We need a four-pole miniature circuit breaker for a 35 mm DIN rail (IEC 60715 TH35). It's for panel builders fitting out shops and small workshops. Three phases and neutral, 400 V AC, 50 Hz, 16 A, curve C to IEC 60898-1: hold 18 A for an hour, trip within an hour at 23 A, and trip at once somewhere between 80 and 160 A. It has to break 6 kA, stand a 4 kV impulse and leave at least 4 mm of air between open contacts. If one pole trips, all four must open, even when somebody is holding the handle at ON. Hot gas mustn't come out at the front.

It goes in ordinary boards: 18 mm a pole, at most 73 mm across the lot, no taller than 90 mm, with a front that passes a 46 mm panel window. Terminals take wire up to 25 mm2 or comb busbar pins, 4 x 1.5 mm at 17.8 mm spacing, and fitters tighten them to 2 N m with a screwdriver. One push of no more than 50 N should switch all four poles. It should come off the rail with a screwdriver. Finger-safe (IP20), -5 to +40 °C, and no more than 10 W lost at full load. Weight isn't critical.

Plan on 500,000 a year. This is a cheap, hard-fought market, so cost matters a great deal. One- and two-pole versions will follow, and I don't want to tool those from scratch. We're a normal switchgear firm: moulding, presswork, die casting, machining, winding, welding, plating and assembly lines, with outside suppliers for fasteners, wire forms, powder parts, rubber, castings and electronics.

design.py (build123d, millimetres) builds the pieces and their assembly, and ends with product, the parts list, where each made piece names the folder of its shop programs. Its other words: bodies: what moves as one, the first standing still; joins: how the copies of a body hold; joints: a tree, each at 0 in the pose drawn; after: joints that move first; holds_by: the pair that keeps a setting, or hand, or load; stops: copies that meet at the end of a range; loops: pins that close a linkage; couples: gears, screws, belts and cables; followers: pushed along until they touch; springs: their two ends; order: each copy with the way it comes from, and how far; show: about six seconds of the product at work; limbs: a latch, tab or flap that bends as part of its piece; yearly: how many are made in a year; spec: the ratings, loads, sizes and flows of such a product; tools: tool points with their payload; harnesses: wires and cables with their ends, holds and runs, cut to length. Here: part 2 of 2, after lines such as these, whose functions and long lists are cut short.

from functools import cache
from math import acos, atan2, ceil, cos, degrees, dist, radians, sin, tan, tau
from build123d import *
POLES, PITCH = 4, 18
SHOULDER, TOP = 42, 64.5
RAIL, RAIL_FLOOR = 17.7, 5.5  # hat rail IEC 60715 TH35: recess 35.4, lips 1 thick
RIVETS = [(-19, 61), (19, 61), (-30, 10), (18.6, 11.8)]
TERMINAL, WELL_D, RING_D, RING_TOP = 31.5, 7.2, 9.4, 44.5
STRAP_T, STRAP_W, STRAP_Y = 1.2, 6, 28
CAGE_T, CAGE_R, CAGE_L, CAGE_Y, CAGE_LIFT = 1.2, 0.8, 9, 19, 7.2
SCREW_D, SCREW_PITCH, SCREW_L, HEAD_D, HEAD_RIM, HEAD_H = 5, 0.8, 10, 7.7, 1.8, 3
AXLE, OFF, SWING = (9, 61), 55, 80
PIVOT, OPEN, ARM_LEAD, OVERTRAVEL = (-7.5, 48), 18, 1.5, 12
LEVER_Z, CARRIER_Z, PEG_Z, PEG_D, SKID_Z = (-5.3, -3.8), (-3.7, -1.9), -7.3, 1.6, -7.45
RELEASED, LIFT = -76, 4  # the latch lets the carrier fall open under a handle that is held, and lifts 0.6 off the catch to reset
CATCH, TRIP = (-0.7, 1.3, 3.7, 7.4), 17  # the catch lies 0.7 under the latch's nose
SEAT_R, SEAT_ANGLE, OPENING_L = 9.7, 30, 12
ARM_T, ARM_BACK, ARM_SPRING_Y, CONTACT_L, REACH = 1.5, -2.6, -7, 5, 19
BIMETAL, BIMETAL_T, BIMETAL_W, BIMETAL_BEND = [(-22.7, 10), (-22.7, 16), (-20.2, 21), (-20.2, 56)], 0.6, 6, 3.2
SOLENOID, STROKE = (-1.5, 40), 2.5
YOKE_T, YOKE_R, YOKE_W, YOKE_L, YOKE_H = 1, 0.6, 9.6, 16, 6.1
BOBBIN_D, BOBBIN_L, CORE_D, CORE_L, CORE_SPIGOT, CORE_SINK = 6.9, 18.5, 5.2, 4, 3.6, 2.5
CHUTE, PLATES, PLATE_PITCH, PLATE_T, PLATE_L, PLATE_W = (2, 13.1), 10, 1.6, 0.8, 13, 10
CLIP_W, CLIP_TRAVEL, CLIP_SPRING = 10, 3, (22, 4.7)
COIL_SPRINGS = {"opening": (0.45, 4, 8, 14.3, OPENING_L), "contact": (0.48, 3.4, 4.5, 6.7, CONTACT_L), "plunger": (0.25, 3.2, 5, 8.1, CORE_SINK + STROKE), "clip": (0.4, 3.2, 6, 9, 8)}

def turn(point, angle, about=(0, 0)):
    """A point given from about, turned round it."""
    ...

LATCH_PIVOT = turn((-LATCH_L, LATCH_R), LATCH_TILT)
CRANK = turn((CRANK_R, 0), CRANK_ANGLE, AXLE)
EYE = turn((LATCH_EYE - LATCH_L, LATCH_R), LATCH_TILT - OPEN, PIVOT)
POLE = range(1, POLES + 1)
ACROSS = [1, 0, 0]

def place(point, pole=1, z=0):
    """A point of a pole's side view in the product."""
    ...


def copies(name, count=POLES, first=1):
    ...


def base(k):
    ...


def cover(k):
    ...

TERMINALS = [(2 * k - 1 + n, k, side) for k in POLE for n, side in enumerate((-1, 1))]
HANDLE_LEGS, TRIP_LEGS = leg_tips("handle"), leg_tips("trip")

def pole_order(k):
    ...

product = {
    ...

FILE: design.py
    "joins": [  # welds are resistance welds; the contact tips are resistance brazed
        *[[rivet, shell, "stake"] for rivet in copies("Rivet", len(RIVETS)) for shell in (base(1), cover(POLES))],
        ["Sticker-1", cover(POLES), "glue"],
        *[[f"Handle-{k}", "Handle bar-1", "snap"] for k in (1, POLES)],  # the middle stalks only sit in its channel
        *[[f"{a}-{k}", f"{b}-{k}", how] for k in POLE for a, b, how in (
            ("Latch rivet", "Carrier", "stake"), ("Coil", "Fixed contact", "weld"), ("Coil", "Load strap", "weld"), ("Arc runner", "Bimetal", "weld"),
            ("Bimetal", "Supply strap", "solder"))],
        *[[f"Contact tip-{n}", f"{'Contact arm' if side < 0 else 'Fixed contact'}-{k}", "solder"] for n, k, side in TERMINALS],
        *[[plate, f"Chute cheek-{n}", "press"] for n, k, _ in TERMINALS for plate in copies("Arc plate", PLATES, PLATES * (k - 1) + 1)]],
    "joints": [
        {"name": "handle", "type": "hinge", "on": "case", "moves": "handles", "at": place(AXLE), "axis": ACROSS, "range": [0, SWING], "after": {"latch": 0}},
        {"name": "link", "type": "hinge", "on": "handles", "moves": "links", "at": place(CRANK), "axis": ACROSS},
        {"name": "carrier", "type": "hinge", "on": "case", "moves": "carriers", "at": place(PIVOT), "axis": ACROSS},
        {"name": "latch", "type": "hinge", "on": "carriers", "moves": "latches", "at": place(turn(LATCH_PIVOT, -OPEN, PIVOT)), "axis": ACROSS, "range": [RELEASED, LIFT],
         "after": {"handle": SWING, "plunger 1": STROKE}, "holds_by": ["Latch-1", "Trip lever-1"]},
        {"name": "trip", "type": "hinge", "on": "carriers", "moves": "trip levers", "at": place(PIVOT), "axis": ACROSS, "range": [-TRIP, 0]},
        {"name": "arm", "type": "hinge", "on": "carriers", "moves": "arms", "at": place(PIVOT), "axis": ACROSS, "range": [-OVERTRAVEL, 0]},
        *[{"name": f"plunger {k}", "type": "slide", "on": "case", "moves": f"plunger {k}", "at": place(SOLENOID, k), "axis": [0, -1, 0], "range": [0, STROKE]} for k in POLE],
        # at the end of its travel a clip also tilts 3 degrees to park its tooth
        *[{"name": f"clip {k}", "type": "slide", "on": "case", "moves": f"clip {k}", "at": place(CLIP_SPRING, k), "axis": [0, 1, 0], "range": [0, CLIP_TRAVEL]} for k in POLE],
        *[{"name": f"screw {n}", "type": "hinge", "on": "case", "moves": f"screw {n}", "at": place((side * TERMINAL, SHOULDER), k), "axis": [0, 0, -1], "range": [0, 360 * CAGE_LIFT / SCREW_PITCH],
           "holds_by": [f"Terminal screw-{n}", f"Cage-{n}"]} for n, k, side in TERMINALS],
        *[{"name": f"cage {n}", "type": "slide", "on": "case", "moves": f"cage {n}", "at": place((side * TERMINAL, STRAP_Y), k), "axis": [0, 0, 1], "range": [0, CAGE_LIFT]} for n, k, side in TERMINALS]],
    "loops": [{"between": ["links", "latches"], "at": place(EYE), "axis": ACROSS}],
    "couples": [{"follows": f"cage {n}", "drive": f"screw {n}", "ratio": SCREW_PITCH / 360, "between": [f"Cage-{n}", f"Terminal screw-{n}"]} for n, _, _ in TERMINALS],
    "limbs": [{"name": f"bimetal {k}", "of": f"Bimetal-{k}", "box": [[BIMETAL[2][0] - 1, BIMETAL[2][1] + 1, -BIMETAL_W], [BIMETAL[3][0] + 1, BIMETAL[3][1] + 1, BIMETAL_W]],
               "at": place((BIMETAL[2][0], BIMETAL[2][1] + 1), k), "axis": [-1, 0, 0], "range": [0, BIMETAL_BEND]} for k in POLE],
    "followers": [{"joint": "arm", "between": ["Contact tip-1", "Contact tip-2"], "toward": 1},
                  {"joint": "trip", "between": ["Trip lever-1", "Striker-1", "Latch-1", "Bimetal-1"], "toward": 1}],
    "stops": [
        {"joint": "handle", "at": 0, "between": ["Carrier-1", base(1)]}, {"joint": "handle", "at": SWING, "between": ["Handle-1", base(1)]},
        *[{"joint": "latch", "at": at, "between": ["Latch-1", "Carrier-1"]} for at in (RELEASED, LIFT)],
        *[{"joint": "trip", "at": at, "between": ["Trip lever-1", "Carrier-1"]} for at in (-TRIP, 0)],
        *[{"joint": f"plunger {k}", "at": at, "between": [f"Plunger-{k}", f"{stop}-{k}"]} for k in POLE for at, stop in ((0, "Bobbin"), (STROKE, "Core"))],
        *[{"joint": f"clip {k}", "at": at, "between": [f"Rail clip-{k}", base(k)]} for k in POLE for at in (0, CLIP_TRAVEL)],
        *[{"joint": f"cage {n}", "at": at, "between": [f"Cage-{n}", stop]} for n, k, side in TERMINALS for at, stop in ((0, base(k)), (CAGE_LIFT, f"{'Supply' if side < 0 else 'Load'} strap-{k}"))]],
    "springs": [spring for k in POLE for spring in (
        {"copy": f"Handle spring-{k}", "from": ["case", place(turn(HANDLE_LEGS[0], 0, AXLE), k, HANDLE_LEGS[0][2])], "to": ["handles", place(turn(HANDLE_LEGS[1], 0, AXLE), k, HANDLE_LEGS[1][2])]},
        {"copy": f"Trip spring-{k}", "from": ["trip levers", place(turn(TRIP_LEGS[0], -OPEN, PIVOT), k, TRIP_LEGS[0][2])], "to": ["carriers", place(turn(TRIP_LEGS[1], -OPEN, PIVOT), k, TRIP_LEGS[1][2])]},
        {"copy": f"Opening spring-{k}", "from": ["carriers", place(turn((SEAT_R, 0), SEAT_ANGLE - OPEN, PIVOT), k, CARRIER_Z[1])], "to": ["case", place(turn((SEAT_R, OPENING_L), SEAT_ANGLE - OPEN, PIVOT), k, CARRIER_Z[1])]},
        {"copy": f"Contact spring-{k}", "from": ["carriers", place(turn((ARM_BACK - CONTACT_L, ARM_SPRING_Y), -OPEN, PIVOT), k)], "to": ["arms", place(turn((ARM_BACK, ARM_SPRING_Y), -OPEN, PIVOT), k)]},
        {"copy": f"Plunger spring-{k}", "from": ["case", place(turn((YOKE_T + CORE_L - CORE_SINK, 0), 0, SOLENOID), k)], "to": [f"plunger {k}", place(turn((YOKE_T + CORE_L + STROKE, 0), 0, SOLENOID), k)]},
        {"copy": f"Clip spring-{k}", "from": [f"clip {k}", place(CLIP_SPRING, k)], "to": ["case", place(turn((COIL_SPRINGS["clip"][4], 0), 0, CLIP_SPRING), k)]})],
    "harnesses": [
        {"name": f"Braid {k}", "after": f"Contact arm-{k}",
         "ends": {"arm": {"on": f"Contact arm-{k}", "by": "weld", "at": place(turn((-0.6, -3), -OPEN, PIVOT), k, 1.8), "out": [0.3, *turn((0, -1), 40 - OPEN)]},
                  "strip": {"on": f"bimetal {k}", "by": "weld", "at": place((-19.3, 36), k, 2.5), "out": [0.1, *turn((0, -1), 45)]}},
         "runs": [["arm", 23, place((-11, 35), k, 3.5), "strip"]],
         "wires": [[f"L{k}", "arm.1", "strip.1", "1.5 mm2 PTFE flex brown", 16]]} for k in POLE],
    "order": [  # springs are squeezed as they go in, and each pole is calibrated before it is stacked
        *[step for k in POLE for step in pole_order(k)],
        {"put": copies("Rivet", len(RIVETS)), "from": ACROSS, "travel": 75},
        {"put": ["Handle bar-1"], "from": [0, *turn((1, 0), OFF)], "travel": 8},
        {"put": ["Sticker-1"], "from": ACROSS, "travel": 5}],
    "show": [
        {"move": {f"screw {n}": 5 * 360 for n, _, _ in TERMINALS}, "seconds": 1.5},
        {"move": {"handle": SWING, "latch": 0}, "seconds": 1.5},
        {"move": {"plunger 1": STROKE}, "seconds": 0.6},
        {"move": {"handle": SWING, "latch": RELEASED}, "seconds": 0.6},
        {"move": {"handle": 55, "latch": -72, "plunger 1": 0}, "seconds": 0.4},
        {"move": {"handle": 25, "latch": -37}, "seconds": 0.3},
        {"move": {"handle": 0, "latch": 0}, "seconds": 0.3},
        {"move": {f"clip {k}": CLIP_TRAVEL for k in POLE}, "seconds": 0.8}],
    "spec": {
        "volts": 400, "amps": 16, "hz": 50, "ka": 6, "bil_kv": 4, "watts_lost": 8, "cooling": "natural air", "ip": 20, "celsius": [-5, 40], "grams": 300, "size": [72, 82, None],
        "mates": [*[[base(k), "DIN foot", place((0, RAIL_FLOOR), k, -1), [0, 0, 1]] for k in POLE], *[[f"Cage-{n}", "comb terminal"] for n, _, _ in TERMINALS]],
        "swap": {"pull": [0, 0, 1], "grip": cover(POLES), "release": "clip 1", "live": False, "tools": True},
        "loads": [{"joint": "screw 1", "newton_metres": 2}, {"joint": "handle", "newtons": 50}]},
}
